I visited a university robotics group that wants a full-size humanoid robot for its own experiments in walking and in meeting people. It will build one, so the yearly volume is one, and its own people will run and alter it.

What they need:
- It stands 1,600 mm tall, within 20 mm, and weighs no more than 65 kg.
- It runs for one hour without a tether. Their chargers are for 22.2 V packs.
- It walks slowly on level indoor floors, each leg in turn carrying the whole weight. The leg joints should reach 50° a second, and either foot must lift 150 mm with its sole level.
- The controller must know where the weight falls under each foot.
- With its arms lowered it passes an 800 mm doorway.
- It raises either arm sideways to level, shakes hands, and holds a full drink can of 0.4 kg at arm's length. The hands have a thumb and four fingers.
- It turns its head to a visitor and measures the distance from there.
- One button cuts the power to every drive, fingers included.

When it is switched off, it hangs in the group's gantry. The gantry has two ropes, one for each side of the trunk, and each ends in a shackle with an 8 mm pin. The ropes stay on, slack, during experiments.

Visitors will see it, so from front and back it should look like a finished figure in armour. The sides may stay open, since the group wants to reach cables and joints. The drive electronics must come out without taking the robot's frame apart.

It works in a dry, clean laboratory at room temperature. They named no standard. How it is built, and by whom, is open.

## Design

**What one leg has to carry**

The hard case is a slow step, with all the weight on one leg for seconds at a time. I size with my own mass estimate, 71 kg, which is already over the limit.

On one leg, about 53 kg hangs from the standing hip, its centre some 0.13 m inboard: 53 × 9.81 × 0.13 = 68 N m. With the knee bent 35° and the hip over the ankle, the load passes 85 mm from the knee: 62 × 9.81 × 0.085 = 52 N m. A straight leg held out level needs about 53 N m at the hip.

A 150 W brushed motor of 0.18 N m on a 186:1 planetary gearhead gives 0.18 × 186 × 0.7 = 23 N m. The gearhead bears 45 N m at peak, so it can't drive the knee directly. Every heavy joint gets a final stage outside the gearhead.

**Where 146 mm of motor goes**

Laid across the knee, this gearmotor with its shaft is 178 mm long. The legs stand 194 mm apart, so only 16 mm would remain between the knees before any plate is added. I lay the motors along the limbs instead, and turn the corner with a stock bevel pair of 18 and 45 teeth. That gives 23.4 × 2.5 × 0.95 = 55.7 N m, and 106.9 at peak.

The thigh is 305 mm long, and each of its two drives reaches 214 mm from its axis. They overlap, so each leans 9° and they pass side by side.

Each limb is two flat side plates with milled clevises or blocks between them. A tube would be stiffer for its weight, but it would bury the drives that the group wants to reach. The plates are 5 mm thick in the legs and forearms and 4 mm in the upper arms. Two 6 mm dowels a side, 40 mm apart, carry each leg clevis's torque: 106.9 / (2 × 0.04) = 1.34 kN a dowel. Screws alone, 20 mm apart in 5.5 mm holes, would let the clevis turn 1.4° before they bear.

The leg shafts drive the next link through 16 mm squares. If play puts the whole peak on one plate, the corner pressure is 3 × 106,900 / (16² × 4.5) = 278 MPa. That is over the yield of 6061 and well within 7075, so the driven leg plates are 7075.

**The hip**

Yaw, roll and pitch meet in one point, which keeps the controller's sums simple. The roll axis rises 35° toward the back, so the drive takes 68 × cos 35° = 56 N m and the bearings take the rest. A 3:1 spur stage behind the hip gives 66.8 N m, 128.2 at peak. Its wheel and hollow spindle are one piece of steel with hardened teeth, because hip and ankle roll carry the robot at every step. The spindle runs in a preloaded angular-contact pair.

**The other axes**

There are 28 in the body: six in each leg, six in each arm, two in the waist and two in the neck.

- Ankle pitch has the knee's drive. 55.7 N m moves the centre of pressure 80 mm forward, and the peak 153 mm. It can't stand on its toes, 212 mm ahead.
- Ankle roll and hip yaw have 70 W motors and 31.5 N m. At the ankle that is 45 mm sideways, or 90 at peak.
- Waist pitch leans 29 kg by 25°, about 30 N m, against 55.7. Waist yaw, 16.5 N m, only turns the trunk.
- A level arm with the can needs about 6.4 × 9.81 × 0.25 + 0.4 × 9.81 × 0.66 = 18 N m. Shoulder roll gives 21 and shoulder pitch 31.5.
- Elbow and arm twist see about 6.5 N m and give 10. Wrist tilt needs 0.7 and gives 1, and wrist twist has 1.1.
- The neck's two axes give 2.5 N m each, for a head of 1.6 kg that needs about 1.

**Hands without motors in them**

A small servo is 24 mm deep, and a finger is about 10. So five servos lie in each forearm and wind tendons on spools, while springs open the fingers. At 0.2 N m a tendon pulls 0.2 / 0.0054 = 37 N, 4.5 mm from the knuckle. Less the spring, about 0.1 N m a finger is left, which should hold a can by friction. That has to be tried.

**Feet that weigh**

Each sole holds four 1,000 N load cells in a rectangle of 96 by 246 mm. One cell alone could bear the whole 697 N. Only the rubber treads on their buttons touch the floor. The pad round them hangs 1.5 mm clear, so no load bypasses a cell.

**Making one**

For a single robot I avoid tooling. Plates are laser-cut, with the dowel holes reamed afterwards. Clevises and housings are milled from block, so that bearing seats can be bored to fit. Shafts and wheels are turned, the wheels hobbed. Armour is printed in resin 2.5 to 3 mm thick, sanded and painted. One exception is the chest shield, 483 mm high: on a common resin printer it would be several glued pieces, so it is vacuum-formed in ABS over one male tool, which asks for 3° of draft. The other is the back's cover, 1.5 mm aluminium sheet with one bend. Gearmotors, bevel gears, bearings, encoders, servos, batteries, computer and camera are bought.

**Cables and power**

Two 22.2 V, 12 Ah packs in the flanks hold 2 × 22.2 × 12 = 533 Wh. Thirteen driver boards stand in a rack on the back. Bare boards and wiring would spoil the figure from behind, so a slotted cover stands over rack and balance controller, on the computer's stand-offs. Its edges are open all round, so that warm air can rise out. The stop button is 35 mm high and stands 6 mm proud of the cover; one of 19 mm would lie 10 mm deep. Looms run outside the joints in free loops, clipped on both sides, where they can be seen and changed. The ankle roll's cable passes through its hollow spindle. The stop button opens the drives' contactor and switches off the servos' 6 V.

**Assembly and service**

Each drive is built and run in on the bench. Thigh and shank drives are then joined by their plates, legs hung under the pelvis, and the trunk built on the waist. Neck and head, back rack with its cover, chest shield and arms follow. The limbs get their covers on the bench, to fit them; covers and shield come off once more while the looms are laid. Four screws free the back's cover and six more the rack's gate with the computer on it, and once unplugged the driver boards slide out. A gearmotor takes longer: those with bevel gears need a bearing puller, and at wrists and neck the bonded block must be warmed.

**Check against the brief**

- Height: met, 1,592 mm with straight knees.
- Mass: missed. I estimate 71 kg against 65. The 26 gearmotors alone are 20.7 kg, and I kept their torque. Before release, lighter brushless motors of equal torque must replace the brushed ones, with driver boards and motor cables to suit, and the plates and milled blocks must be pocketed further, until 6 kg are saved. How much each can yield has to be worked out part by part, along with the strength that remains.
- One hour: to be tested. The packs allow a mean of 533 W if run flat, or 426 W with a fifth kept back to spare the cells, and suit the group's 22.2 V chargers.
- One-legged stance: met by the hip at rated torque, 66.8 N m against 56. The knee isn't shown to hold: it has only 7 % to spare, on an estimated mass and gearhead efficiency. Before release the parts must be weighed and a knee drive's lasting torque measured; if it falls short, the standing knee must bend less. The walk itself is to be tested.
- Leg speed: met. The slowest stage allows 7,000 / (186 × 3) × 6 = 75° a second at the motors' 24 V, about 70 at 22.2 V, and I rate it at 60.
- Foot lift: met. The hip bends 80°, and 305 × (1 − cos 80°) = 252 mm. The knee can bend as far, which keeps the sole level.
- Weight under the feet: met within the cells' rectangle. Beyond it the foot tips onto its pad.
- Doorway: met standing still, but closely: about 760 mm over the loose arm looms, which stand out furthest. Missed when walking: to bring its weight inside a foot's cells, the body sways at least 97 − 72 = 25 mm each way, and only 20 are free. The looms must be tied closer to the arms.
- Arm to level: met, 100° with the arm untwisted.
- Can at arm's length: met by the joints, with 21 N m against 18 at the shoulder; the fingers' grip and the handshake are to be tested. Each hand has the thumb and four fingers asked for.
- Head: met. It turns 60° each way and carries a depth camera.
- Stop: met. There are no brakes, so the robot then sinks into its ropes.
- Gantry: met by the plates, with a 10 mm hole in each for the 8 mm pin. All 697 N on one side press 697 / (8 × 6) = 15 MPa. The right arm's loom is drawn through its rope's line, and must be led clear of it as on the left.
- Armour: met from the front and on the backs of head, limbs and trunk. Rack and balance controller take up 226 by 297 mm, and the cover over them is 284 by 373. Below it the power box shows its painted wall, with the stop button, isolator and charge socket left free. The looms still show where they leave the cover. As there is no fan, the heat under it has to be tested.
- Open sides: met.
- Drive electronics: met. The driver boards slide out of their rack, and the board for each hand's servos lies under a forearm cover.

The model doesn't have these changes yet: it still shows the brushed motors with their driver boards and cables, and none of the further pockets.

Some limits remain. A hip reaches its full yaw or roll only with the other leg moved aside, the waist may not bend while fully turned, and a turned head nods by only 16°. The cable loops at elbow and knee bend on about 3.5 to 4 diameters, so they will wear first. That is tight for moving cables: the loops must be laid wider, or cables rated for such bends chosen.

design.py (build123d, millimetres) builds the pieces and their assembly, and ends with product, the parts list, where each made piece names the folder of its shop programs. Its other words: bodies: what moves as one, the first standing still; joins: how the copies of a body hold; joints: a tree, each at 0 in the pose drawn; loops: pins that close a linkage; couples: gears, screws, belts and cables; springs: their two ends; cables: drawn only; order: each copy with the way it comes from, and how far; show: about six seconds of the product at work; yearly: how many are made in a year; spec: the ratings, loads, sizes and flows of such a product; drives: what moves each axis; tools: tool points with their payload; balances: it walks, flies, swims or balances. Part 1 of 5:

FILE: design.py
"""Akinci-2, a 1600 mm research biped with 28 driven axes in its body and a tendon for each digit.

It faces -y, and its left side is +x. Each link has a frame at its joint's centre whose axes are
those of the product when the robot stands straight with hanging arms.
"""

import math
from collections import defaultdict
from functools import cache

from build123d import *


# ---------------------------------------------------------------- skeleton
HIP_X, THIGH, SHANK, ANKLE_Z = 97, 305, 265, 160
KNEE_BEND, CURL = 12, 45
HIP_Z = ANKLE_Z + SHANK * math.cos(math.radians(KNEE_BEND)) + THIGH
HIP_TILT = 35  # the roll axis meets the pitch axis, and rises toward the back
ANKLE_DROP = 68  # roll axis under the pitch axis
SHOULDER_X, SHOULDER_Z, UPPER_ARM, FOREARM = 208, 1312, 270, 300
NECK_Z = 1458  # pitch axis

POSE = {"hip yaw": (0, 0), "hip roll": (0, 0), "hip pitch": (0, 0), "knee": (KNEE_BEND, KNEE_BEND), "ankle pitch": (KNEE_BEND, KNEE_BEND), "ankle roll": (0, 0),
        "shoulder pitch": (0, -4), "shoulder roll": (89, 14), "arm twist": (62, -18), "elbow": (73, 48), "wrist": (0, 0), "wrist tilt": (0, 0),
        "knuckle": (CURL, CURL), "tip": (CURL, CURL)}
RANGE = {"hip yaw": (-30, 30), "hip roll": (-20, 35), "hip pitch": (-30, 80), "knee": (0, 100), "ankle pitch": (-35, 35), "ankle roll": (-20, 20),
         "waist yaw": (-40, 40), "waist pitch": (-10, 25), "neck yaw": (-60, 60), "neck pitch": (-25, 25),
         "shoulder pitch": (-40, 150), "shoulder roll": (0, 100), "arm twist": (-90, 90), "elbow": (0, 110), "wrist": (-90, 90), "wrist tilt": (-25, 25),
         "knuckle": (0, 90), "tip": (0, 90)}
# It also narrows the waist's pitch as the waist turns, to -7..10 at 20 degrees and to upright at 40, and lets the turned head nod by 16

# ---------------------------------------------------------------- screws and holes
PITCH = {2: 0.4, 2.5: 0.45, 3: 0.5, 4: 0.7, 5: 0.8, 6: 1}
CLEARANCE = {2: 2.4, 2.5: 2.9, 3: 3.4, 4: 4.5, 5: 5.5, 6: 6.6}
CAP_HEAD = {2: 3.8, 2.5: 4.5, 3: 5.5, 4: 7, 5: 8.5, 6: 10}  # ISO 4762
SUNK_HEAD = 2.24  # ISO 10642, times d
PILOT = {2.2: 1.7, 2.9: 2.3}  # for thread-forming screws in plastic
LEAD_IN, GLUE_GAP, FIT = 0.5, 0.06, 0.01
X, Y, Z = Vector(1, 0, 0), Vector(0, 1, 0), Vector(0, 0, 1)
SIDES = (1, -1)
ON_BASE = (Align.CENTER, Align.CENTER, Align.MIN)


def at(x, y, z, out=Z, across=None):
    """A place whose z axis points along out."""
    out = Vector(out)
    return Plane((x, y, z), x_dir=across or (Y if abs(out.X) > 0.9 else X), z_dir=out).location


def ring_of(count, circle, z, out=Z, start=45):
    return [Rot(0, 0, start + k * 360 / count) * at(circle / 2, 0, z, out) for k in range(count)]


def turned(point, degrees):
    a = math.radians(degrees)
    return point[0] * math.cos(a) - point[1] * math.sin(a), point[0] * math.sin(a) + point[1] * math.cos(a)


def rounded(points, radii):
    """A closed wire through the points, with a radius at each."""
    ends, arcs = [], []
    for k, (here, radius) in enumerate(zip(points, radii)):
        back, on = (points[k - 1] - here).normalized(), (points[(k + 1) % len(points)] - here).normalized()
        half = math.radians(back.get_angle(on)) / 2
        ends.append((here + back * radius / math.tan(half), here + on * radius / math.tan(half)))
        arcs.append(radius and Edge.make_three_point_arc(ends[k][0], here + (back + on).normalized() * radius * (1 / math.sin(half) - 1), ends[k][1]))
    edges = []
    for k, arc in enumerate(arcs):
        start, end = ends[k][1], ends[(k + 1) % len(ends)][0]
        edges += ([arc] if arc else []) + ([Edge.make_line(start, end)] if (end - start).length > 1e-6 else [])
    return Wire(edges)


def outline(corners):
    """A closed wire through corners (x, y) or (x, y, radius)."""
    return rounded([Vector(c[0], c[1]) for c in corners], [c[2] if len(c) > 2 else 0 for c in corners])


def section(half):
    """A closed wire in space that is symmetric about x = 0, from the corners (x, y, z, radius) of its +x half."""
    corners = both_halves(half)
    return rounded([Vector(c[:3]) for c in corners], [c[3] for c in corners])


def both_halves(half):
    """The corners of an outline that is symmetric about x = 0, from those of its +x half."""
    return [*half, *((-c[0], *c[1:]) for c in reversed(half) if c[0])]


def prism(corners, start, end, plane=Plane.XY):
    """The outline on that plane, extruded from start to end along the plane's normal."""
    return extrude(plane.offset(start) * Face(outline(corners)), end - start, dir=plane.z_dir, mode=Mode.PRIVATE)


def lathe(profile):
    """A profile of (radius, z) revolved about z."""
    return revolve(Plane.XZ * Face(outline(profile)), Axis.Z, mode=Mode.PRIVATE)


def brick(x0, x1, y0, y1, z0, z1):
    return Solid.make_box(abs(x1 - x0), abs(y1 - y0), abs(z1 - z0), Plane((min(x0, x1), min(y0, y1), min(z0, z1))))


def rod(d, z0, z1):
    return Solid.make_cylinder(d / 2, abs(z1 - z0), Plane((0, 0, min(z0, z1))))


def sleeve(bore, outside, z0, z1, edge=LEAD_IN):
    """A ring with a lead-in at each corner."""
    r, R = bore / 2, outside / 2
    return lathe([(r + edge, z0), (R - edge, z0), (R, z0 + edge), (R, z1 - edge), (R - edge, z1), (r + edge, z1), (r, z1 - edge), (r, z0 + edge)])


def join(shape, places=(Pos(),)):
    """Adds the shape to the part that is being built, at each place."""
    with Locations(*places):
        add(shape)


def cut(shape, places=(Pos(),)):
    """Takes the shape from the part that is being built, at each place."""
    with Locations(*places):
        add(shape, mode=Mode.SUBTRACT)


def tapped(d, depth):
    """A blind thread below z = 0, with its tap drill running on."""
    core, floor = (d - PITCH[d]) / 2, depth + 3 * PITCH[d]
    return lathe([(0, 0), (d / 2, 0), (d / 2, -depth), (core, -depth), (core, -floor), (0, -floor - 0.6 * core)])


def drilled(d, depth):
    return rod(d, -depth, 0)


def countersunk(d, depth):
    r, head = CLEARANCE[d] / 2, SUNK_HEAD * d / 2
    return lathe([(0, 0), (head, 0), (r, r - head), (r, -depth), (0, -depth)])


def seat(d, depth, edge=LEAD_IN):
    """A bore below z = 0 with its lead-in."""
    return lathe([(0, 0), (d / 2 + edge, 0), (d / 2, -edge), (d / 2, -depth), (0, -depth)])


def moved(frame, places):
    return [frame * place for place in places]


def toward(place, way=Z):
    return (place * Pos(*way)).position - place.position


def sunk(places, depth):
    return [place * Pos(0, 0, -depth) for place in places]


# ---------------------------------------------------------------- armour covers
# A cover bulges toward -y. Its rows, from the top down, are (z at the middle, z at the sides, half width, open edge, half width of the face,
# face, step), edge and face as distances from the link's axis. A row with a step is a bevelled ledge, below which the cover stands that much
# prouder. sweep is the slope of the flanks between face and skirts, and front or side the outline seen from there.
# Lugs (z, edge) reach between the link's side plates; pads (z, y) lie on the plates where the skirts lap over them.
WALL, FAR, FACE_CROWN, FACE_RADIUS, CREASE = 2.5, 400, 0.08, 150, 7
LUG_THICK, LUG_HIGH, LUG_BACK, SKIRT_PAD = 9, 10, 7, 3
COVERS = {
    "thigh": dict(rows=[(-65, -65, 50, 52.5, 28, 88, 0), (-120, -92, 50, 51, 20, 88, 8), (-200, -156, 50, 47.5, 19, 88, 8), (-318, -318, 50, 41, 22, 90, 0)], sweep=1,
                  front=[(60, -60), (60, -226), (44, -242), (26, -290), (23, -317, 5)], between=47, lugs=[(-80, 51), (-200, 45.5)]),
    "hamstring": dict(rows=[(-64, -64, 50, 54.5, 28, 80, 0), (-116, -96, 50, 53.5, 22, 86, 7), (-180, -154, 50, 51, 21, 80, 7), (-230, -230, 50, 48, 22, 77, 0)], sweep=0.7,
                      front=[(60, -60), (60, -202), (36, -211), (25, -218, 5)], between=47, lugs=[(-84, 53.5), (-190, 49)]),
    "shin": dict(rows=[(-64, -64, 45, 40.5, 24, 54, 16), (-134, -102, 50, 40.5, 20, 70, 9), (-204, -162, 50, 40.5, 20, 73, 9), (-254, -254, 50, 40.5, 25, 79, 0)], sweep=0.75, closed=True,
                 front=[(60, -60), (60, -218), (40, -226), (30, -242, 4)], between=47, lugs=[(-96, 40), (-190, 40)]),
    "calf": dict(rows=[(-82, -82, 50, 40.5, 28, 63, 0), (-146, -116, 50, 40.5, 21, 71, 7), (-216, -182, 50, 40.5, 21, 73, 7), (-286, -286, 50, 40.5, 24, 76, 0)], sweep=0.6,
                 front=[(60, -70), (60, -228), (42, -245), (28, -285, 4)], between=47, lugs=[(-96, 40), (-190, 40)]),
    "biceps": dict(rows=[(-68, -68, 50, 24, 26, 78, 0), (-88, -88, 50, 24, 26, 81, -7), (-130, -114, 47, 24, 18, 72, 6), (-165, -165, 47, 24, 20, 72, 0)], sweep=1,
                   front=[(55, -55), (55, -150), (30, -164, 4)], between=44, pads=[(-103, -30), (-138, -30)]),
    "triceps": dict(rows=[(-62, -62, 50, 20, 28, 88, 0), (-82, -82, 50, 20, 28, 91, -7), (-160, -136, 47, 23, 22, 81, 7), (-313, -313, 47, 34, 22, 76, 0)], sweep=0.9,
                    front=[(55, -50), (55, -212), (36, -224), (20, -312, 4)], between=44, pads=[(-110, -32), (-190, -34)]),
    "forearm": dict(rows=[(-76, -76, 45, 26.5, 25, 68, 0), (-108, -100, 45, 26.5, 24, 69, -6), (-178, -152, 40, 26.5, 16, 58, 6), (-271, -271, 37, 33, 14, 53, 0)], sweep=0.7,
                    front=[(50, -70), (50, -224), (30, -236), (15, -270, 4)], between=33, lugs=[(-88, 26), (-180, 26)]),
    "ulna": dict(rows=[(-70, -70, 47, 12, 28, 78, 0), (-106, -100, 47, 10, 27, 80, -7), (-212, -168, 41, 10, 17, 63, 6), (-279, -279, 40, 34, 15, 57, 0)], sweep=0.8,
                 front=[(55, -60), (55, -222), (34, -238), (17, -278, 4)], between=38, pads=[(-124, -18), (-184, -20)]),
    "hip": dict(rows=[(74, 74, 52, 33, 24, 92, 0), (36, 54, 49, 33, 19, 91, 8), (-8, 14, 46, 33, 18, 87, 8), (-34, -28, 45, 33, 20, 91, 0), (-56, -52, 44, 33, 20, 81, 0),
                      (-74, -74, 42, 33, 18, 63, 0)], sweep=1, side=[(0, 80), (0, -22), (-33, -22), (-68, -74), (-120, -74), (-120, 80)], between=47, lugs=[(-14, 33), (26, 33)]),
}


def armour_body(rows, sweep, grow, past=0, ruled=False, soft=9):
    """The solid through flat rows (z, half width, open edge, half width of the face, face), grown outward; past lengthens it at both ends and at the open edge."""
    sections = []
    for k, (z, half, edge, face, depth) in enumerate(rows):
        side, flat, front = half + grow, face + 0.4 * grow, -depth - grow
        crease = front + FACE_CROWN * flat
        corners = [(side, past - edge), (side, crease + sweep * (side - flat), soft), (flat, crease, soft), (0, front, FACE_RADIUS)]
        beyond = 0 if 0 < k < len(rows) - 1 else math.copysign(past / 4, z - rows[1 if k == 0 else -2][0])
        sections.append(Pos(0, 0, z + beyond) * outline(both_halves(corners)))
    return Solid.make_loft(sections, ruled)


def armour(cover, inset=0):
    """The faceted solid of a cover; with inset, the room inside it."""
    c, sections = COVERS[cover], []
    for k, (middle, sides, half, edge, face, depth, step) in enumerate(c["rows"]):
        if k in (0, len(c["rows"]) - 1):
            drop = inset if k or c.get("closed") else -inset
        else:
            drop = math.copysign(0.7 * inset, step) if step else 0
        slope = min(c["sweep"], (depth - edge - 8) / (half - face))
        for proud in {0: [0]}.get(step, [0, step]):
            side, flat, front = half + proud / 3 - inset, face + 0.4 * (proud - inset), 1.1 * inset - depth - proud
            crease, z, z_sides = front + FACE_CROWN * flat, middle - abs(proud) - drop, sides - 1.4 * abs(proud) - drop * (1.4 if middle != sides else 1)
            sections.append(section([(side, inset - edge, z_sides, 0), (side, crease + slope * (side - flat), z_sides, CREASE - inset), (flat, crease, z, CREASE - inset), (0, front, z, FACE_RADIUS)]))
    return Solid.make_loft(sections, True)


def lug_screws(cover, plate):
    """Where the screws of a cover stand on the outside of side plates of that thickness."""
    c = COVERS[cover]
    return [at(s * (c["between"] + plate), LUG_BACK - edge, z, s * X) for z, edge in c.get("lugs", ()) for s in SIDES]


def pad_screws(cover):
    """Where the pads of a cover lie on the side plates."""
    c = COVERS[cover]
    return [at(s * c["between"], y, z, s * X) for z, y in c.get("pads", ()) for s in SIDES]


def armour_cover(cover):
    c, within = COVERS[cover], armour(cover, 1)
    with BuildPart() as shell:
        add(armour(cover))
        cut(armour(cover, WALL))
        add(prism(c["side"], -FAR, FAR, Plane.YZ) if "side" in c else prism(both_halves(c["front"]), -FAR, FAR, Plane.XZ), mode=Mode.INTERSECT)
        for z, edge in c.get("lugs", ()):
            for s in SIDES:
                inner, low, high = s * (c["between"] - LUG_THICK), z - LUG_HIGH / 2, z + LUG_HIGH / 2
                add(brick(inner, s * FAR, -edge - 8, -edge - 1.5, low, high) & within)
                add(brick(inner, s * c["between"], -edge - 3, LUG_BACK + 5 - edge, low, high) - brick(s * (c["between"] - 6), s * FAR, -FAR, -edge, low, high))
        if "lugs" in c:
            cut(drilled(PILOT[2.9], LUG_THICK), lug_screws(cover, 0))
        else:
            add([pad * rod(10, 0, 12) & armour(cover, 0.3) for pad in pad_screws(cover)])
            cut([rod(CLEARANCE[3], 0, 12), rod(6.5, SKIRT_PAD, 12)], pad_screws(cover))
    return shell.part


def make_thigh_cover():
    return armour_cover("thigh")


def make_rear_thigh_cover():
    return armour_cover("hamstring")


def make_shin_cover():
    return armour_cover("shin")


def make_calf_cover():
    return armour_cover("calf")


def make_upper_arm_cover():
    return armour_cover("biceps")


def make_rear_arm_cover():
    return armour_cover("triceps")


def make_forearm_cover():
    return armour_cover("forearm")


def make_rear_forearm_cover():
    return armour_cover("ulna")


def make_hip_cover():
    return armour_cover("hip")


INSTEP_HALF, INSTEP_SWEEP = 51, 1.25
INSTEP = [(-236, 46, 0, 34, 27), (-222, INSTEP_HALF, 0, 27, 74), (-150, INSTEP_HALF, 0, 26, 97), (-108, INSTEP_HALF, 0, 26, 122), (-68, INSTEP_HALF, 0, 26, 129)]
INSTEP_ROOM = [(-232.5, 47, 0, 34, 29), (-220, INSTEP_HALF, 0, 27, 74), *INSTEP[2:]]
TOE_ARCH = (36, 12)  # half width, height
INSTEP_NOTCH = [(40, -60), (33, -86, 6), (22, -98, 6)]  # takes the shin cover's tip as the ankle bends


def make_instep_cover():
    screws = moved(INSTEP_AT.inverse(), INSTEP_SCREWS)
    reach = INSTEP_HALF - RAIL_HALF - THICK_PLATE
    with BuildPart() as shell:
        add(armour_body(INSTEP, INSTEP_SWEEP, 0, ruled=True, soft=7))
        cut(armour_body(INSTEP_ROOM, INSTEP_SWEEP, -WALL, 2, ruled=True, soft=5))
        cut(prism(both_halves([(TOE_ARCH[0], 1), (TOE_ARCH[0] - 12, -TOE_ARCH[1], 14)]), -FAR, INSTEP[1][0] - 4))
        cut(prism(both_halves(INSTEP_NOTCH), 60, FAR, Plane.XZ))
        cut(rod(9, -FAR, FAR), [at(0, 0, FRONT_CELLS, X)])  # lets a load cell's lead out
        join(rod(10, 0, reach - 1), screws)
        cut(rod(CLEARANCE[3], 0, reach + 1), screws)
        cut(rod(9, 0, reach + 1), [INSTEP_AT.inverse() * rod_foot(s) for s in SIDES])
    return shell.part


SEAT_SWEEP = 0.45
SEAT = [(-36, 38.5, 133.5, 18, 162), (-18, 38.5, 133.5, 18, 168), (2, 38.5, 133.5, 18, 172), (22, 38.5, 133.5, 18, 173), (38, 31.5, 133.5, 15, 172), (58, 31.5, 133.5, 15, 169), (74, 31.5, 133.5, 15, 164)]


def make_seat_cover():
    with BuildPart() as shell:
        add(armour_body(SEAT, SEAT_SWEEP, 0, ruled=True, soft=12))
        cut(armour_body(SEAT, SEAT_SWEEP, -WALL, 2, ruled=True, soft=9))
        cut(rod(CLEARANCE[3], -1, WALL + 1), moved(SEAT_AT.inverse(), SEAT_SCREWS))
    return shell.part


# Domed caps over the shoulder's and the elbow's shaft: diameter, height of the dome, diameter and height of the boss, screws
CAPS = {"shoulder": (96, 24, 42, 30, [(-15, -25), (15, -25)]), "elbow": (106, 14, 45, 22, [(-24, 22), (24, 22), (0, -33)])}
CAP_PAD = 4


def make_cap(size):
    d, dome, boss, high, holes = CAPS[size]
    if size == "shoulder":
        rise = lambda w: [(d / 2 - w, 0.4 * dome - 0.4 * w, 10), (0.37 * d - 0.6 * w, 0.85 * dome - 0.9 * w, 26)]
    else:
        rise = lambda w: [(d / 2 - w, 6 - 0.7 * w, 4), ((d + boss) / 4 - 0.4 * w, dome - 2 - w, 16)]
    profile = lambda w: [(0, -w), (d / 2 - w, -w), *rise(w), (boss / 2 - w, dome - w), (boss / 2 - w, high - w, 4), (0, high - w)]
    pads = [Pos(x, y) for x, y in holes]
    with BuildPart() as cap:
        add(lathe(profile(0)))
        cut(lathe(profile(WALL)))
        if size == "shoulder":
            cut(rod(d + 1, -1, 2.5))  # the rim passes over the heads of the fork's screws
        add([pad * rod(10, 0, high) & lathe(profile(1)) & rod(d, 0, high) for pad in pads])
        cut([rod(CLEARANCE[3], 0, high), rod(6.5, CAP_PAD, high)], pads)
    return cap.part


# The pale guard turns with the arm, and slides under the hood that stands on the clevis. Each is (radius, angle at which it ends).
GUARD, HOOD, GUARD_HALF, GUARD_LIP = (49, 38), (54, 60), 29, 8
HOOD_SCREWS = [at(-44, y, 38) for y in (-14, 14)]


def guard_drum(inset):
    r, half = GUARD[0] - inset, GUARD_HALF - inset
    return at(0, 0, 0, Y) * lathe([(0, -half), (r, -half, 8 - inset), (r, half, 8 - inset), (0, half)])


def make_shoulder_guard():
    """The guard over the roll gear; its foot stands on the +x side of the fork's block."""
    (r, wrap), foot = GUARD, FORK_BLOCK[1] / 2
    with BuildPart() as guard:
        add(guard_drum(0))
        add(prism(box_window(0, foot + 7, -GUARD_HALF + 2, GUARD_HALF - 2, 5), 0.5 - FORK_LOW, -20))
        cut([guard_drum(WALL), at(0, 0, 0, Y) * rod(2 * (r - GUARD_LIP), -FAR, FAR)])
        add(prism([(foot, -FAR), (FAR, -FAR), turned((FAR, 0), wrap), turned((foot / math.cos(math.radians(wrap)), 0), wrap)], -FAR, FAR, Plane.XZ), mode=Mode.INTERSECT)
        cut([rod(CLEARANCE[3], 0, 20), rod(6.5, CAP_PAD, 20)], GUARD_SCREWS)
    return guard.part


def make_shoulder_hood():
    """The clevis' web lies on the -x side."""
    (r, end), web, top = HOOD, BEVELS["arm"]["web"], SHOULDER_WEB
    with BuildPart() as hood:
        add(prism([(-web - 10, top), (-web - 10, r, 12), (r, r, r), (r, 0), (0, 0)], -GUARD_HALF, GUARD_HALF, Plane.XZ))
        fillet([edge for edge in hood.edges() if abs(edge.center().Y) > GUARD_HALF / 2 and edge.center().Z > top], 3)
        cut(rod(2 * (r - 3.5), -FAR, FAR), [at(0, 0, 0, Y)])
        add(prism([(-FAR, top), turned((top / math.sin(math.radians(end)), 0), end), turned((FAR, 0), end), (-FAR, FAR)], -FAR, FAR, Plane.XZ), mode=Mode.INTERSECT)
        cut([rod(CLEARANCE[3], 0, 20), rod(6.5, CAP_PAD, 20)], HOOD_SCREWS)
    return hood.part


# ---------------------------------------------------------------- chest shield, in the product's own heights
# A raised panel stands on a border. Rows, from the top down, are (z at the middle, z at the sides, half width, face of the border,
# half width of the panel, its height over the border, half width of its middle facet, its face, step); a row with a step is a ledge.
SHIELD = [(1345, 1345, 121, 91, 94, 2, 38, 98, 0), (1336, 1336, 131, 99.5, 102, 2.5, 41, 107.5, 0), (1328, 1328, 134, 100, 104, 3, 42, 110, 0),
          (1316, 1316, 138, 100, 99, 19, 44, 131, 0), (1311, 1311, 140, 100, 100, 22, 45, 135, 0), (1226, 1226, 158, 101, 137, 13, 62, 141, 0),
          (1160, 1160, 160, 102, 141, 11, 62, 141, 0), (1066, 1102, 160, 100, 141, 10, 50, 134, 5), (1000, 1010, 159, 97, 140, 9, 54, 130, 4), (942, 950, 156, 93, 137, 9, 54, 126, 4),
          (894, 900, 152, 88, 133, 9, 54, 121, 4), (840, 840, 144, 82, 125, 9, 56, 114, 0)]
SHIELD_EDGE, SHIELD_LOW = 66, 859  # open below, so that the hips pass
SHIELD_WALL, SHIELD_CROWN, SHIELD_RAMP, SHIELD_BEVEL = 1.8, 0.035, 1.3, 0.8  # a ledge's height and the bevel's width, for each mm that they rise
SHIELD_DRAFT = 0.055  # 3 degrees
RIBS = {"upper": 1240, "lower": 1172}
RIB_THICK, RIB_BACK = 12, -47


def sunk_corner(rows, i, j, inset):
    """Corner j of row i, sunk under the facets that meet in it. A row runs from the +x edge to the middle."""
    here = rows[i][j]
    downward = [(rows[k][j] - here) * (k - i) for k in (i - 1, i + 1) if 0 <= k < len(rows)]
    inward = [(rows[i][k] - here) * (k - j) for k in (j - 1, j + 1) if 0 <= k < len(rows[i])]
    normals = [down.cross(over).normalized() for down in downward for over in inward]
    mean = sum(normals, Vector()) / len(normals)
    mean = mean if here.X else mean - X * mean.X
    return here + mean * (inset / mean.dot(mean))


def shield_body(inset, past):
    """Facets through the shield's rows; past lengthens them at the open edge."""
    rows, edge = [], past - SHIELD_EDGE
    for middle, sides, half, border, panel, high, face, depth, step in SHIELD:
        for proud in {0: [0]}.get(step, [0, step]):
            z, z_sides, front = middle - SHIELD_RAMP * proud, sides - SHIELD_RAMP * proud, -depth - proud
            rows.append([Vector(half + SHIELD_DRAFT * (edge + border), edge, z_sides), Vector(half, -border, z_sides), Vector(panel + SHIELD_BEVEL * max(high, 8), -border - 0.5, z_sides),
                         Vector(panel, -border - high - proud / 2, z_sides), Vector(face, front + SHIELD_CROWN * face, z), Vector(0, front, z)])
    radii = [0, 7 - inset, 3 + inset, 6 - inset, 14, 800]
    return Solid.make_loft([section([(*sunk_corner(rows, i, j, inset), radius) for j, radius in enumerate(radii)]) for i in range(len(rows))], True)


def shield_solid(inset=0, past=0):
    """The shield as a solid; with inset, the room inside it, which is also the forming tool."""
    low, high, taper = SHIELD[-1][0] + 3, SHIELD[0][0] - 3 - inset, 100 * SHIELD_DRAFT
    return shield_body(inset, past) & prism([(100 - SHIELD_EDGE, low - taper), (-100 - SHIELD_EDGE, low + taper), (-100 - SHIELD_EDGE, high - taper), (100 - SHIELD_EDGE, high + taper)], -FAR, FAR, Plane.YZ)


def make_chest_shield():
    with BuildPart() as shell:
        add(shield_solid())
        cut(shield_solid(SHIELD_WALL, 2))
        cut(brick(-FAR, FAR, -FAR, FAR, SHIELD_LOW - FAR, SHIELD_LOW))
    return shell.part


def rib_screws(rib):
    return [at(s * TRUNK_HALF, -53, RIBS[rib], s * X) for s in SIDES]


def make_shield_rib(rib):
    """Glued into the shield; its ends take the screws from the trunk's side plates."""
    low, high = RIBS[rib] - RIB_THICK / 2, RIBS[rib] + RIB_THICK / 2
    with BuildPart() as bow:
        add(prism(both_halves([(TRUNK_HALF, RIB_BACK), (TRUNK_HALF, -FAR)]), low, high))
        add(Pos(0, 0.05) * shield_body(SHIELD_WALL, 36), mode=Mode.INTERSECT)
        cut(prism(both_halves([(TRUNK_HALF - 14, 0), (TRUNK_HALF - 14, -92, 10), (60, -122, 20)]), low, high))
        cut(drilled(PILOT[2.9], 10), rib_screws(rib))
    return bow.part


# ---------------------------------------------------------------- head shells, in the product's own heights
# Rows are (z over the neck, fall toward the back, face, half width of the face, cheek, half width, back, half width of the back).
SKULL = [(1440, 0, 70, 50, 36, 87, 84, 74), (1460, 0, 92, 70, 44, 100, 91, 87), (1490, 0, 104, 78, 50, 104, 96, 92), (1514, 0, 112, 80, 54, 105, 100, 94), (1521, 0, 111, 80, 54, 105, 99, 94),
         (1546, 0.04, 96, 79, 50, 103, 96, 92), (1565, 0.12, 79, 75, 42, 99, 91, 88), (1575, 0.15, 62, 64, 30, 88, 82, 77), (1580, 0.15, 38, 42, 14, 62, 60, 54)]
JAW = [(1404, 0, 102, 40, 74, 58, 60, 54), (1426, 0, 110, 53, 62, 79, 60, 76), (1441, 0, 113, 62, 56, 89, 60, 85), (1459, 0, 114, 69, 52, 101, 60, 96), (1471, 0, 109, 74, 51, 103, 60, 98),
       (1481.7, 0, 98, 76, 50, 104, 60, 99)]
JAW_EDGE = [(-130, 1398), (-78, 1398), (-68, 1408), (-48, 1421), (-8, 1432), (30.6, 1441)]  # seen from the side, from the chin back
JAW_SEAM = [(31, 1448), (-12, 1464), (-34, 1482)]  # where the cheek meets the helmet
HEAD_WALL, SEAM, SEAM_GAP, CHEEK = 3, 31, 4, -34
DECK_Z, DECK_THICK, BAND_TOP = NECK_Z + 21, 3, 1514  # the head's plate
BAND = [(101, CHEEK - 0.4), (98, -56, 10), (79, -84, 8), (0, -90, 300)]
BAND_HOLES, BAND_HOLE_Z = [(-62, 10), (-12, 12), (12, 12), (62, 10)], 1497
EYE = [(22, 1529, 3), (76, 1532, 2), (86, 1544, 1), (24, 1540, 3)]
EYE_SOCKET = [(14, 1524, 3), (82, 1526, 4), (97, 1552, 2), (16, 1545, 3)]
TEMPLE = [(24, 1562, 3), (66, 1558, 4), (78, 1566, 3), (60, 1578, 3), (28, 1578, 3)]
RECESS = 1.3
HELMET_SCREWS = [at(s * 62, y, DECK_Z + DECK_THICK, -Z) for s in SIDES for y in (-24, 22)]
REAR_SHELL_SCREWS = [at(s * 54, 50, DECK_Z + DECK_THICK, -Z) for s in SIDES]
JAW_SCREWS = [at(s * 58, -41, DECK_Z) for s in SIDES]
EYE_BOARD_AT = at(0, -66, 1535, -Y)
EYE_BOARD, EYE_BOARD_HOLES = (130, 20, 1.6), [(-11, 0), (11, 0)]


def head_body(rows, inset=0):
    """Facets through the rows; with inset, the room inside, which sinks away from the crown and is open below."""
    sections = []
    for k, (z, fall, face, wide, cheek, half, back, rear) in enumerate(rows):
        before, after = rows[max(k - 1, 0)], rows[min(k + 1, len(rows) - 1)]
        side, front = (inset * min(1.3, math.hypot(1, (after[i] - before[i]) / (after[0] - before[0]))) for i in (5, 2))
        sink = inset * (0.1 if k == 0 else min(1, max(0, (z - BAND_TOP) / 60)))
        corners = [(rear - side, back - inset, 24 - inset), (half - side, 0.4 * front - cheek, 20), (wide - 0.5 * side, wide / 6 - face + front, 14), (0, front - face, 2 * wide)]
        sections.append(section([(x, y, z - sink - fall * y, radius) for x, y, radius in corners]))
    return Solid.make_loft(sections, True)


@cache
def skull(inset=0):
    return head_body(SKULL, inset)


def on_face(corners, side, grow=0):
    """An outline of the left half of the face, or its mirror image, run through the front of the head."""
    wire = outline([(side * c[0], *c[1:]) for c in corners])
    return Solid.extrude(Plane.XZ.offset(42) * Face(wire.offset_2d(grow) if grow else wire), -80 * Y)


def deck_bosses(screws, low, high):
    """Lugs that reach in from a shell's wall to its screws."""
    return [brick(p.position.X - math.copysign(5, p.position.X), math.copysign(120, p.position.X), p.position.Y - 5, p.position.Y + 5, low, high) for p in screws]


def make_helmet():
    deck = DECK_Z + DECK_THICK
    with BuildPart() as shell:
        add(skull())
        cut(skull(HEAD_WALL))
        add((skull(2) & brick(-FAR, FAR, -FAR, CHEEK - 20, BAND_TOP, BAND_TOP + WALL)) - prism(band_outline(WALL), BAND_TOP, BAND_TOP + WALL))  # the underside of the brow
        cut(prism([(SEAM, 1700), (FAR, 1700), (FAR, 1400), (-FAR, 1400), (-FAR, BAND_TOP), (CHEEK, BAND_TOP), *JAW_SEAM[::-1]], -FAR, FAR, Plane.YZ))
        cut([on_face(shape, s) - skull(RECESS) for s in SIDES for shape in (EYE_SOCKET, TEMPLE)])
        cut([on_face(EYE, s) for s in SIDES])
        posts = [EYE_BOARD_AT * Pos(x, y) * rod(9, EYE_BOARD[2], 50) for x, y in EYE_BOARD_HOLES]
        add([boss & skull(2) for boss in deck_bosses(HELMET_SCREWS, deck, deck + 9) + posts])
        cut(drilled(PILOT[2.9], 9), HELMET_SCREWS)
        cut(rod(PILOT[2.9], EYE_BOARD[2], 12), [EYE_BOARD_AT * Pos(x, y) for x, y in EYE_BOARD_HOLES])
    return shell.part


def make_rear_head_shell():
    deck = DECK_Z + DECK_THICK
    with BuildPart() as shell:
        add(skull())
        cut(skull(HEAD_WALL))
        cut(brick(-FAR, FAR, -FAR, SEAM + SEAM_GAP, 1400, 1700))
        lip = (skull(2) & brick(-FAR, FAR, SEAM + SEAM_GAP + 1, SEAM + 12, deck + 12, 1700)) + (skull(HEAD_WALL + 0.6) & brick(-FAR, FAR, SEAM - 2, SEAM + 11, deck + 13, 1700))
        add(lip - skull(HEAD_WALL + 2.6))
        add([boss & skull(2) for boss in deck_bosses(REAR_SHELL_SCREWS, deck, deck + 9)])
        cut(drilled(PILOT[2.9], 9), REAR_SHELL_SCREWS)
    return shell.part


def make_eye_lens(side):
    with BuildPart() as lens:
        add(on_face(EYE, side, -0.08))
        add(skull(RECESS - 0.5), mode=Mode.INTERSECT)
        cut(skull(HEAD_WALL + 0.6))
    return lens.part


def band_outline(inset):
    return both_halves([(BAND[0][0] - inset, BAND[0][1] + bool(inset)), *((x and x - 0.8 * inset, y + inset * (1 if x < 90 else 0.3), r) for x, y, r in BAND[1:])])


def make_jaw():
    with BuildPart() as shell:
        add(head_body(JAW))
        cut(head_body(JAW, HEAD_WALL) & brick(-FAR, FAR, -FAR, FAR, JAW[0][0] + HEAD_WALL, DECK_Z - 0.5))
        cut([prism(band_outline(4), DECK_Z - 2, BAND_TOP), brick(-96, 96, CHEEK - 4, FAR, DECK_Z - 2, BAND_TOP)])
        add([boss & head_body(JAW, 1.5) for boss in deck_bosses(JAW_SCREWS, DECK_Z - 10, DECK_Z)])
        add(prism([*JAW_EDGE, *((y - 0.4, z - 0.3) for y, z in JAW_SEAM), (JAW_EDGE[0][0], BAND_TOP)], -FAR, FAR, Plane.YZ), mode=Mode.INTERSECT)
        cut(drilled(PILOT[2.9], 10), JAW_SCREWS)
    return shell.part


def make_sensor_band():
    low = DECK_Z + DECK_THICK
    with BuildPart() as band:
        add(prism(band_outline(0), low, BAND_TOP - 0.3))
        cut(prism(band_outline(WALL), low, BAND_TOP))
        add([boss & prism(band_outline(1), low, BAND_TOP) for boss in deck_bosses(JAW_SCREWS, low, low + 3)])
        cut(rod(CLEARANCE[3], 0, 10), JAW_SCREWS)
        add([at(x, -70, BAND_HOLE_Z, -Y) * rod(d, 0, 30) for x, d in BAND_HOLES], mode=Mode.SUBTRACT)
    return band.part


# ---------------------------------------------------------------- standard parts
def make_screw(head, d, length):
    """ISO 4762 cap, ISO 7380 button, ISO 10642 countersunk, ISO 4026 set or a pan-head thread-forming screw."""
    r = d / 2
    tip = [(0, -length), (0.2 * r, -length), (r, 0.8 * d - length)] if head == "pan" else [(0, -length), (0.76 * r, -length), (r, 0.12 * d - length)]
    if head == "cap":
        top = [(r, 0), (CAP_HEAD[d] / 2, 0), (CAP_HEAD[d] / 2, 0.9 * d), (0.45 * CAP_HEAD[d], d), (0, d)]
    elif head == "button":
        wide = 10.5 / 2 if d == 6 else 0.95 * d
        top = [(r, 0), (wide, 0), (wide, 0.08 * d), (0.86 * wide, 0.28 * d), (0.45 * wide, 0.55 * d), (0, 0.55 * d)]
    elif head == "pan":
        top = [(r, 0), (0.95 * d, 0), (0.95 * d, 0.48 * d), (0.62 * d, 0.83 * d), (0, 0.83 * d)]
    else:
        top = [(r, r - SUNK_HEAD * r), (SUNK_HEAD * r, 0), (0, 0)] if head == "sunk" else [(r, 0), (0, 0)]
    with BuildPart() as screw:
        add(lathe(tip + top))
        with BuildSketch(Plane.XY.offset(top[-1][1])):
            if head == "pan":
                Rectangle(0.9 * d, 0.22 * d)
                Rectangle(0.22 * d, 0.9 * d)
            else:
                RegularPolygon({"cap": 0.8, "set": 0.5}.get(head, 0.63) * r, 6, major_radius=False)
        extrude(amount=-0.4 * d, mode=Mode.SUBTRACT)
    return screw.part


def make_pin(d, length):
    with BuildPart() as pin:
        add(lathe([(0, 0), (0.4 * d, 0), (d / 2, 0.1 * d), (d / 2, length - 0.1 * d), (0.4 * d, length), (0, length)]))
    return pin.part


BEARINGS = {"6800": (10, 19, 5), "6804": (20, 32, 7), "6810": (50, 65, 7), "71907": (35, 55, 10), "6003": (17, 35, 10), "6004": (20, 42, 12)}
SNAP_RING = 2


def inner_race(size):
    bore, outside, _ = BEARINGS[size]
    return round(bore + 0.32 * (outside - bore), 1)


def make_inner_ring(size):
    with BuildPart() as ring:
        add(rod(inner_race(size), 0, BEARINGS[size][2]))
        Hole(BEARINGS[size][0] / 2)
    return ring.part


def make_outer_ring(size, snap_ring=False):
    _, outside, wide = BEARINGS[size]
    with BuildPart() as ring:
        add(rod(outside, 0, wide))
        if snap_ring:
            add(rod(outside + 2 * SNAP_RING, wide - SNAP_RING, wide))
        Hole(inner_race(size) / 2 + 0.2)
    return ring.part


def make_ring(bore, outside, wide):
    with BuildPart() as ring:
        add(rod(outside, 0, wide))
        Hole(bore / 2)
    return ring.part


def make_lock_nut(size):
    """DIN 981 KM nut, locked with threadlocker."""
    d, _, outside, high = SPURS[size]["nut"]
    with BuildPart() as nut:
        add(lathe([(d / 2, 0), (outside / 2 - 3, 0), (outside / 2, 2), (outside / 2, high), (d / 2, high)]))
        cut(brick(-2, 2, -2.5, 2.5, 0, high), ring_of(4, outside, 0))
    return nut.part


def make_key(wide, long, under=0):
    """DIN 6885 A, along x, standing on z = 0."""
    with BuildPart() as key:
        with BuildSketch():
            SlotOverall(long, wide - under)
        extrude(amount=wide)
    return key.part


# ---------------------------------------------------------------- gearmotors
# The mounting face is z = 0 and the shaft points up. Stages are (diameter, length) of gearhead, motor and encoder.
# A key is (width, height of its top over the axis, the same of the keyway).
# A right-angle unit has an elbow (diameter, depth of the stages' axis under the face); its stages lie along -x.
# The shafts of the 150 W and 70 W units are steadied close under their pinions, so their keys go in after the units are mounted; steadied is (piece, its seat).
NEEDLE, NEEDLE_WEB = (12, 16, 10), 12  # HK1210, and the thickness of the web that takes it
NEEDLE_SEAT = NEEDLE[1] - 4 * FIT  # about R6, as a drawn cup wants in aluminium
BUSH = (12, 14, 6)  # wrapped to ISO 3547 and lined with PTFE; it comes over size for an H7 seat
BIG_FACE = dict(pilot=25, circle=35, screw=4, shaft=12, out=32, key=(4, 7.5, 7.8))
MOTORS = {
    "150 W": dict(BIG_FACE, stages=[(52, 66), (40, 71), (32, 9)], steadied=("Needle bearing", NEEDLE_SEAT), web=NEEDLE_WEB),
    "70 W": dict(BIG_FACE, stages=[(42, 60), (36, 63), (32, 9)], steadied=("Steady bush", BUSH[1])),
    "30 W": dict(BIG_FACE, elbow=(42, 56), stages=[(40, 61), (32, 42), (26, 9)]),
    "40 W": dict(pilot=16, circle=26, screw=3, shaft=8, out=24, key=(2, 4.8, 5), stages=[(32, 43), (30, 60), (26, 9)]),
    "20 W": dict(pilot=16, circle=26, screw=3, shaft=6, out=23, key=None, stages=[(32, 38), (25, 43), (22, 9)]),
    "6 W": dict(pilot=16, circle=26, screw=3, shaft=6, out=23, key=None, stages=[(32, 29), (22, 24), (22, 9)]),
}
MOTOR_THREAD, SHAFT_FLAT, SOCKET, PILOT_DEEP = 8, 0.5, (10, 7, 4), 2.3
MOTOR_KEY, MOTOR_KEY_AT = (4, 18), at(3.5, 0, 22, X, Z)


def motor_length(size):
    return sum(long for _, long in MOTORS[size]["stages"])


def motor_train(size):
    """Where the stages begin; they run along -z."""
    return at(0, 0, -MOTORS[size]["elbow"][1], X, Y) if "elbow" in MOTORS[size] else Pos()


def motor_socket(size):
    d, long = MOTORS[size]["stages"][-1]
    return motor_train(size) * at(d / 2 + 2, 0, long / 2 - motor_length(size), X)


def motor_screws(size, z=0):
    return ring_of(4, MOTORS[size]["circle"], z)


def motor_threads(size):
    d = MOTORS[size]["screw"]
    return [{"male": False, "d": d, "pitch": PITCH[d], "from": list(p.position), "to": list(p.position - Z * MOTOR_THREAD)} for p in motor_screws(size)]


def make_gearmotor(size):
    m = MOTORS[size]
    profile, z = [(0, 0)], 0
    for d, long in m["stages"]:
        profile += [(d / 2, z), (d / 2, z - long)] if profile[-1][0] != d / 2 else [(d / 2, z - long)]
        z -= long
    with BuildPart() as case:
        add(lathe([(0, 2), (m["pilot"] / 2 - LEAD_IN, 2), (m["pilot"] / 2, 2 - LEAD_IN), (m["pilot"] / 2, 0), (0, 0)]))
        join(lathe([*profile, (0, z)]), [motor_train(size)])
        if "elbow" in m:
            d, deep = m["elbow"]
            add(lathe([(0, 0), (d / 2, 0), (d / 2, -deep - d / 2, 12), (0, -deep - d / 2)]))
        cut(rod(m["shaft"] + 0.1, -8.5, 2))
        cut(drilled(m["screw"], MOTOR_THREAD), motor_screws(size))
        join(brick(-SOCKET[0] / 2, SOCKET[0] / 2, -SOCKET[1] / 2, SOCKET[1] / 2, -SOCKET[2], 1), [motor_socket(size)])
        cut(prism([(-4, -2.5), (4, -2.5), (4, 1), (2.5, 2.5), (-4, 2.5)], 0, 1), [motor_socket(size)])  # one corner keys the plug
    return case.part


def make_motor_shaft(size):
    m = MOTORS[size]
    r = m["shaft"] / 2
    with BuildPart() as shaft:
        add(lathe([(0, -8), (r, -8), (r, m["out"] - LEAD_IN), (r - LEAD_IN, m["out"]), (0, m["out"])]))
        if m.get("steadied"):
            cut(make_key(*MOTOR_KEY, 2 * FIT), [MOTOR_KEY_AT])
        elif m["key"]:
            add(brick(0, m["key"][1], -m["key"][0] / 2, m["key"][0] / 2, m["out"] * 0.4, m["out"] - 1))
        else:
            cut(brick(-r, SHAFT_FLAT - r, -r, r, 4, m["out"]))
    return shaft.part


def motor_seat(size, thick):
    """What a gearmotor takes from a plate whose motor side is z = 0."""
    m = MOTORS[size]
    bores = [seat(m["pilot"], PILOT_DEEP), Pos(0, 0, -PILOT_DEEP) * seat(m["steadied"][1], thick - PILOT_DEEP)] if m.get("steadied") else [seat(m["pilot"], thick)]
    return [*(Rot(180, 0, 0) * bore for bore in bores), *(p * countersunk(m["screw"], thick) for p in motor_screws(size, thick))]


def keyed_bore(d, key, low, high):
    r = d / 2
    bore = lathe([(0, low), (r + LEAD_IN, low), (r, low + LEAD_IN), (r, high - LEAD_IN), (r + LEAD_IN, high), (0, high)])
    return [bore, brick(0, key[-1], -key[0] / 2, key[0] / 2, low, high)]


# ---------------------------------------------------------------- absolute encoders
READER, READER_HOLE, RING_WIDE, READER_GAP = (11, 14, 6), 6, 5, 0.8


def make_reader(hole):
    """The read head faces -x and stands on z = 0."""
    with BuildPart() as head:
        add(brick(-READER_HOLE, READER[0] - READER_HOLE, -READER[1] / 2, READER[1] / 2, 0, READER[2]))
        Hole(hole / 2)
    return head.part


# ---------------------------------------------------------------- gear teeth
PRESSURE, BACKLASH = 20, 0.12


def flank(module, teeth, shift, radii):
    """Half the angle that a tooth takes up at each radius."""
    pressure, pitch = math.radians(PRESSURE), module * teeth / 2
    involute = lambda r: math.tan(a := math.acos(min(pitch * math.cos(pressure) / r, 1))) - a
    half = (math.pi * module / 2 + 2 * shift * module * math.tan(pressure) - BACKLASH) / (2 * pitch)
    return [half + involute(pitch) - involute(r) for r in radii]


def spur_outline(module, teeth):
    """A tooth is centred on +x."""
    pitch = module * teeth / 2
    root, tip = pitch - 1.25 * module, pitch + module
    foot = max(root, pitch * math.cos(math.radians(PRESSURE)))
    radii = [foot, pitch, tip]
    halves, step = flank(module, teeth, 0, radii), 2 * math.pi / teeth
    polar = lambda r, a: Vector(r * math.cos(a), r * math.sin(a))
    edges = []
    for k in range(teeth):
        up, down = ([polar(r, k * step + s * a) for r, a in zip(radii, halves)] for s in (-1, 1))
        edges += [Edge.make_three_point_arc(*up), Edge.make_line(up[2], down[2]), Edge.make_three_point_arc(*down[::-1])]
        floor = [polar(root, k * step + halves[0]), polar(root, (k + 1) * step - halves[0])]
        path = [down[0], *floor, polar(foot, (k + 1) * step - halves[0])] if foot > root else floor
        edges += [Edge.make_line(a, b) for a, b in zip(path, path[1:])]
    return Face(Wire(edges))

def bevel_gear(size, wheel):
    """The toothed rim of a straight bevel gear: the apex is the origin, and it lies along +z with a gap centred on -x."""
    b = BEVELS[size]
    module, (teeth, mate), shift = b["module"], b["teeth"][::-1] if wheel else b["teeth"], -b["shift"] if wheel else b["shift"]
    cone, pitch, reach = math.atan2(teeth, mate), module * teeth / 2, module * math.hypot(teeth, mate) / 2
    heel = lambda up: Vector(pitch + up * math.cos(cone), module * mate / 2 - up * math.sin(cone))
    tip, root, toe = (1 + shift) * module, (shift - 1.25) * module, 1 - b["face"] / reach
    ups = [root + (tip + 0.1 - root) * k / 4 for k in range(5)] + [tip + 1]
    halves = flank(module, teeth / math.cos(cone), shift, [pitch / math.cos(cone) + up for up in ups[:-1] + ups[-2:-1]])
    rays = [Vector(-heel(up).X * math.cos(a), heel(up).X * math.sin(a), heel(up).Y) for s in SIDES
            for up, half in list(zip(ups, halves))[::-s] for a in [s * (math.pi / teeth - half / math.cos(cone))]]
    middle = Vector(-math.sin(cone), 0, math.cos(cone))
    gap = Solid.make_loft([Wire.make_polygon([ray * (far * reach / ray.dot(middle)) for ray in rays]) for far in (toe - 0.05, 1.05)], True)
    rim = [heel(root - 0.6) * toe, heel(tip) * toe, heel(tip), heel(root - 0.6)]
    return [(p.X, p.Y) for p in rim], [Rot(0, 0, k * 360 / teeth) * gap for k in range(teeth)]


# ---------------------------------------------------------------- bevel drives
# The joint's axis is x and the gearmotor stands along +z on the web of a clevis; the wheel lies on the +x side.
# key: (width, length, depth in the shaft, top of the keyway in the wheel). ring: the encoder ring's outside.
BEVELS = {
    "leg": dict(module=2, teeth=(18, 45), shift=0.3, face=14, bearing="6004", inner=24, ear=27, web=56, thick=NEEDLE_WEB, key=(6, 22, 3.5, 12.8), hub=34, collar=26, ring=40, square=16, end=6, cap=28),
    "arm": dict(module=1.5, teeth=(20, 40), shift=0.25, face=10, bearing="6003", inner=22, ear=23, web=39, thick=8, key=(5, 18, 3, 10.8), hub=28, collar=22, ring=33, square=13, end=5, cap=24),
}
PLATE, THICK_PLATE = 5, 6  # of the limbs; of feet and trunk
PINION_HUB, CAP_THICK, SHAFT_THREAD = 24, 3.5, 14
LEG_HALF, ANKLE_HALF, ARM_HALF, UPPER_ARM_HALF = 47, 37, 33, 40  # inner faces of the side plates
LEG_WEB, ELBOW_WEB, SHOULDER_WEB = 27, 24, 38  # half depths


def ear_faces(size):
    b = BEVELS[size]
    return b["inner"] + 1, b["inner"] + BEARINGS[b["bearing"]][2] - SNAP_RING


def reader_height(size):
    return BEVELS[size]["ring"] / 2 + READER_GAP + 0.5 + READER_HOLE


def pinion_screw(size, motor):
    """The set screw bears on the motor's shaft opposite the key."""
    return at(-PINION_HUB / 2, 0, BEVELS[size]["web"] - 4.5, -X)


def make_bevel_pinion(size, motor):
    rim, gaps = bevel_gear(size, False)
    back = BEVELS[size]["web"] - 1
    with BuildPart() as gear:
        add(lathe([(0, rim[0][1]), *rim, (PINION_HUB / 2, rim[-1][1]), (PINION_HUB / 2, back), (0, back)]))
        cut(gaps)
        cut(keyed_bore(MOTORS[motor]["shaft"], MOTORS[motor]["key"], rim[0][1], back))
        cut(drilled(4, PINION_HUB / 2), [pinion_screw(size, motor)])
    return gear.part


def make_bevel_wheel(size):
    b = BEVELS[size]
    rim, gaps = bevel_gear(size, True)
    back, boss = b["inner"] - 1, inner_race(b["bearing"]) / 2
    with BuildPart() as gear:
        add(lathe([(0, 0), (b["hub"] / 2, 0), (b["hub"] / 2, rim[0][1]), *rim, (rim[-1][0] - 2, back), (boss, back), (boss, b["inner"]), (0, b["inner"])]))
        cut(gaps)
        cut(keyed_bore(BEARINGS[b["bearing"]][0] + 2 * FIT, b["key"], 0, b["inner"]))
    return gear.part


def clevis(size, motor, half, deep, thick=None):
    """A web of that half width and half depth, and two ears that are bored in line."""
    b = BEVELS[size]
    inside, outside = ear_faces(size)
    bore, web, ear = BEARINGS[b["bearing"]][1] - 2 * FIT, b["web"], b["ear"]
    with BuildPart() as block:
        add(brick(-half, half, -deep, deep, web, web + (thick or b["thick"])))
        for s in SIDES:
            add(prism([(-ear, web), (-ear, -ear, ear), (ear, -ear, ear), (ear, web)], s * inside, s * outside, Plane.YZ))
        cut(seat(bore, outside), [at(s * outside, 0, 0, s * X) for s in SIDES])
        cut(countersunk(3, outside - inside), [at(-outside, 0, reader_height(size), -X)])
        cut(motor_seat(motor, b["thick"]), [at(0, 0, web + b["thick"], -Z)])
    return block.part


# Two dowels a side carry the drive's torque into each plate, and two screws between them hold the plate on.
# A dowel is m6: pressed into the clevis, a push fit in the plate's H7 hole, and flush outside
CLEVIS_DOWEL, CLEVIS_DOWEL_Y, CLEVIS_SCREW_Y, WEB_MIDDLE = (6, 16), 20, 10, BEVELS["leg"]["web"] + BEVELS["leg"]["thick"] / 2
LEG_CLEVIS_DOWELS = [at(s * LEG_HALF, t * CLEVIS_DOWEL_Y, WEB_MIDDLE, s * X) for s in SIDES for t in SIDES]
LEG_CLEVIS_SIDES = [at(s * LEG_HALF, t * CLEVIS_SCREW_Y, WEB_MIDDLE, s * X) for s in SIDES for t in SIDES]
LEG_CLEVIS_TOP = [at(s * 41, y, 68) for s in SIDES for y in (-10, 10)]
ELBOW_CLEVIS_SIDES = [at(s * UPPER_ARM_HALF, y, 43, s * X) for s in SIDES for y in (-17, 17)]
SHOULDER_BOLTS = [(x, s * 31) for s in SIDES for x in (-8, 8)]
SHOULDER_PILOT = 50


def make_leg_clevis():
    with BuildPart() as block:
        add(clevis("leg", "150 W", LEG_HALF, LEG_WEB))
        cut(tapped(5, 12), LEG_CLEVIS_SIDES)
        cut(reamed(CLEVIS_DOWEL[0] - 2 * FIT, CLEVIS_DOWEL[1] - PLATE + 0.5), LEG_CLEVIS_DOWELS)
    return block.part


def make_waist_clevis():
    with BuildPart() as block:
        add(clevis("leg", "150 W", LEG_HALF, LEG_WEB))
        add(prism(box_window(-LEG_HALF, LEG_HALF, -LEG_WEB, LEG_WEB, 8), -FAR, FAR), mode=Mode.INTERSECT)
        cut(drilled(5, BEVELS["leg"]["thick"]), LEG_CLEVIS_TOP)
    return block.part


def make_elbow_clevis():
    with BuildPart() as block:
        add(clevis("arm", "40 W", UPPER_ARM_HALF, ELBOW_WEB))
        cut(tapped(4, 9), ELBOW_CLEVIS_SIDES)
    return block.part


def make_shoulder_clevis():
    b = BEVELS["arm"]
    with BuildPart() as block:
        add(clevis("arm", "70 W", ear_faces("arm")[1], SHOULDER_WEB, b["thick"] + 2))
        cut(seat(SHOULDER_PILOT, 2), [at(0, 0, b["web"] + b["thick"] + 2)])
        cut(countersunk(5, b["thick"] + 2), [at(x, y, b["web"], -Z) for x, y in SHOULDER_BOLTS])
        cut(drilled(DOWEL[0] + 0.1, b["thick"] + 2), [at(ROOT_DOWEL["shoulder"][0], -ROOT_DOWEL["shoulder"][1], b["web"], -Z)])
        cut(tapped(3, 5), [at(p.position.Y, s * p.position.Z, -p.position.X, s * Y) for p in HOOD_SCREWS for s in SIDES])
    return block.part


def cross_shaft_profile(size, half):
    b = BEVELS[size]
    r, end, collar = BEARINGS[b["bearing"]][0] / 2 + FIT / 2, half + PLATE - 0.5, b["collar"] / 2
    return [(0, -end), (r - LEAD_IN, -end), (r, LEAD_IN - end), (r, -b["inner"]), (collar - LEAD_IN, -b["inner"]), (collar, LEAD_IN - b["inner"]), (collar, 0), (r, 0), (r, end - LEAD_IN), (r - LEAD_IN, end), (0, end)]


def key_place(size):
    b = BEVELS[size]
    return at(BEARINGS[b["bearing"]][0] / 2 - b["key"][2], 0, b["inner"] / 2, X, Z)


def make_cross_shaft(size, half):
    """Along z, with a square at each end for the side plates whose inner faces lie half from the middle."""
    b = BEVELS[size]
    end = half + PLATE - 0.5
    with BuildPart() as shaft:
        add(lathe(cross_shaft_profile(size, half)))
        for s in SIDES:
            cut(brick((b["square"] - 0.03) / 2, 20, -20, 20, s * (half - 0.5), s * end), [Rot(0, 0, 90 * k) for k in range(4)])
        cut(make_key(*b["key"][:2], 2 * FIT), [key_place(size)])
        cut(tapped(b["end"], SHAFT_THREAD), [at(0, 0, s * end, s * Z) for s in SIDES])
    return shaft.part


SPACER = (20.2, 27, LEG_HALF - 36)


def make_spacer(bore, outside, long):
    with BuildPart() as ring:
        add(sleeve(bore, outside, 0, long))
    return ring.part


def make_end_cap(size):
    b = BEVELS[size]
    r = b["cap"] / 2
    with BuildPart() as cap:
        add(lathe([(0, 0), (r, 0), (r, CAP_THICK - LEAD_IN), (r - LEAD_IN, CAP_THICK), (0, CAP_THICK)]))
        cut(countersunk(b["end"], CAP_THICK + 1), [at(0, 0, CAP_THICK + 0.5)])
    return cap.part


HUBS = {"leg": (40, 36, 4, 5), "arm": (32, 30, 3, 4)}  # side, screw circle, screw, thickness


def hub_screws(size, z):
    return ring_of(4, HUBS[size][1], z)


def make_hub_plate(size):
    side, _, d, thick = HUBS[size]
    with BuildPart() as hub:
        with BuildSketch():
            RectangleRounded(side, side, 5)
        extrude(amount=thick)
        cut(countersunk(BEVELS[size]["end"], thick), [at(0, 0, thick)])
        cut(drilled(CLEARANCE[d], thick), hub_screws(size, thick))
    return hub.part


# ---------------------------------------------------------------- spur drives
# The joint's axis is z. The housing lies below z = 0, the wheel above it, and the gearmotor hangs on the +x side.
# nut: (thread, pitch, outside, height). face: (height of the wheel's mounting face, pilot, its height). bore: the way through the spindle.
SPURS = {
    "leg": dict(module=1.5, teeth=(20, 60), wide=16, bearing="71907", thick=30, step=9, shelf=8, nut=(35, 1.5, 52, 8), ring=53, bore=24, face=(17, 40, 3), hub=0),
    "shoulder": dict(module=1.5, teeth=(20, 60), wide=16, bearing="6810", thick=30, step=9, shelf=8, nut=(50, 1.5, 70, 11), ring=70, bore=44, face=(33, SHOULDER_PILOT, 1.8), hub=78),
    "arm": dict(module=1, teeth=(25, 50), wide=10, bearing="6804", thick=24, step=7, shelf=6, nut=(20, 1, 32, 6), ring=33, bore=11, face=(11, 20, 2.5), hub=0),
}
ROOT_BOLTS = {"leg": (5, [turned((28, 0), 60 * k + 30) for k in range(6)]), "shoulder": (5, SHOULDER_BOLTS), "arm": (4, [turned((17, 0), 90 * k + 45) for k in range(4)])}
ROOT_DOWEL = {"leg": (28, 0), "shoulder": (18, 27), "arm": (17, 0)}
DOWEL, WHEEL_GROOVE = (4, 10), (65, 77, 12)  # the groove lightens the leg wheel
SPUR_PINIONS = {"leg": dict(motor="70 W", hub=22, screw=4), "arm": dict(motor="40 W", hub=18, screw=3)}


def centres(size):
    return SPURS[size]["module"] * sum(SPURS[size]["teeth"]) / 2


def shelf(size, motor):
    return MOTORS[motor].get("web", SPURS[size]["shelf"])


def motor_face(size, motor):
    return -SPURS[size]["step"] - shelf(size, motor)


def spindle_end(size):
    return -SPURS[size]["thick"] - RING_WIDE - SPURS[size]["nut"][3] - 1


def spur_wheel_profile(size):
    g = SPURS[size]
    r, boss, tip, top, end = BEARINGS[g["bearing"]][0] / 2, inner_race(g["bearing"]) / 2, g["module"] * (g["teeth"][1] + 2) / 2, 1 + g["wide"], spindle_end(size)
    (face, pilot, high), bore, pitch = g["face"], g["bore"] / 2, g["nut"][1]
    relief, low = -g["thick"] - 1, r - 0.75 * pitch
    hub = [(g["hub"] / 2, top), (g["hub"] / 2, face)] if g["hub"] else []
    return [(bore, end), (low, end), (r, end + 0.75 * pitch), (r, relief - 3.15), (low, relief - 3.15), (low, relief), (r + FIT / 2, relief), (r + FIT / 2, 0), (boss, 0), (boss, 1), (tip, 1), (tip, top), *hub,
            (pilot / 2 - 0.015, face), (pilot / 2 - 0.015, face + high - LEAD_IN), (pilot / 2 - LEAD_IN, face + high), (bore, face + high)]


def make_spur_wheel(size):
    """Wheel, hollow spindle and limb root in one."""
    g = SPURS[size]
    d, bolts = ROOT_BOLTS[size]
    core = g["module"] * (g["teeth"][1] - 3) / 2
    with BuildPart() as wheel:
        add(lathe([(min(r, core), z) for r, z in spur_wheel_profile(size)]))
        add(extrude(Pos(0, 0, 1) * spur_outline(g["module"], g["teeth"][1]), g["wide"], dir=Z, mode=Mode.PRIVATE) - rod(2 * core - 1, 0, FAR))
        cut(tapped(d, 13) if g["hub"] else drilled(d, g["wide"]), [at(x, y, g["face"][0]) for x, y in bolts])
        if size == "leg":
            cut(make_ring(*WHEEL_GROOVE), [at(0, 0, g["face"][0], -Z)])
        cut(reamed(DOWEL[0] - 2 * FIT, 6), [at(*ROOT_DOWEL[size], g["face"][0])])
    return wheel.part


def bearing_sleeve(size):
    """Bore, outside and length of the sleeve between a spur drive's inner rings, which lets the lock nut be drawn tight."""
    g = SPURS[size]
    bore, _, wide = BEARINGS[g["bearing"]]
    return bore + 0.2, inner_race(g["bearing"]), g["thick"] - 2 * wide


def reamed(d, depth):
    """A reamed blind hole, with its drill running on."""
    core = round(d - 0.2, 1) / 2
    return lathe([(0, 0), (d / 2, 0), (d / 2, -depth), (core, -depth), (core, -depth - 1), (0, -depth - 1 - 0.6 * core)])


def spur_pinion_screw(size):
    return at(-SPUR_PINIONS[size]["hub"] / 2, 0, 1 - SPURS[size]["step"] / 2, -X)


def make_spur_pinion(size):
    g, p = SPURS[size], SPUR_PINIONS[size]
    m, low, top = MOTORS[p["motor"]], 1 - g["step"], g["wide"] + 0.5
    with BuildPart() as pinion:
        add(extrude(Pos(0, 0, 1) * spur_outline(g["module"], g["teeth"][0]), top - 1, dir=Z, mode=Mode.PRIVATE))
        add(rod(p["hub"], low, 1))
        cut(keyed_bore(m["shaft"] + 2 * FIT, (m["key"][0] + 2 * FIT, m["key"][2]), low, top))
        cut(drilled(p["screw"], p["hub"] / 2), [spur_pinion_screw(size)])
    return pinion.part


def reader_place(size, angle):
    g = SPURS[size]
    return Rot(0, 0, angle) * at(g["ring"] / 2 + READER_GAP + READER_HOLE, 0, -g["thick"], -Z)


def seat_of(bearing):
    return round(BEARINGS[bearing][1] - FIT, 2)


STOP_RING = (27, 31.94, 10)  # bonded with retaining compound between the arm drive's bearings, whose seats are one bore


def spur_cuts(size, motor, reader, out=0):
    """What a spur drive takes from its housing: bearing seats, the gearmotor's seat between two slots that open toward out, and the read head's thread."""
    g, m = SPURS[size], MOTORS[motor]
    outside, wide = seat_of(g["bearing"]), g["thick"] - LEAD_IN if size == "arm" else BEARINGS[g["bearing"]][2]
    slot = lambda r, z0, z1: Pos(centres(size), 0) * Rot(0, 0, out) * prism([(-r, -r, r), (60, -r), (60, r), (-r, r, r)], z0, z1)
    return [seat(outside, wide), at(0, 0, -g["thick"], -Z) * seat(outside, wide), rod(round(outside) - 5, -g["thick"], 0),
            slot(m["circle"] / 2 + 5.2, -g["step"], 0), slot(m.get("elbow", m["stages"][0])[0] / 2 + 0.5, -g["thick"], motor_face(size, motor)),
            *(Pos(centres(size), 0, motor_face(size, motor)) * c for c in motor_seat(motor, shelf(size, motor))), reader_place(size, reader) * tapped(3, 7)]


def root_cuts(size, thick):
    """What a wheel's pilot, screws and dowel take from a link whose face is z = 0 and which lies above it."""
    g, (d, bolts) = SPURS[size], ROOT_BOLTS[size]
    return [at(0, 0, 0, -Z) * seat(g["face"][1], g["face"][2] + 0.5), rod(g["bore"], 0, thick), *(at(x, y, thick) * countersunk(d, thick) for x, y in bolts), Pos(*ROOT_DOWEL[size]) * rod(DOWEL[0] + 0.1, 0, thick)]
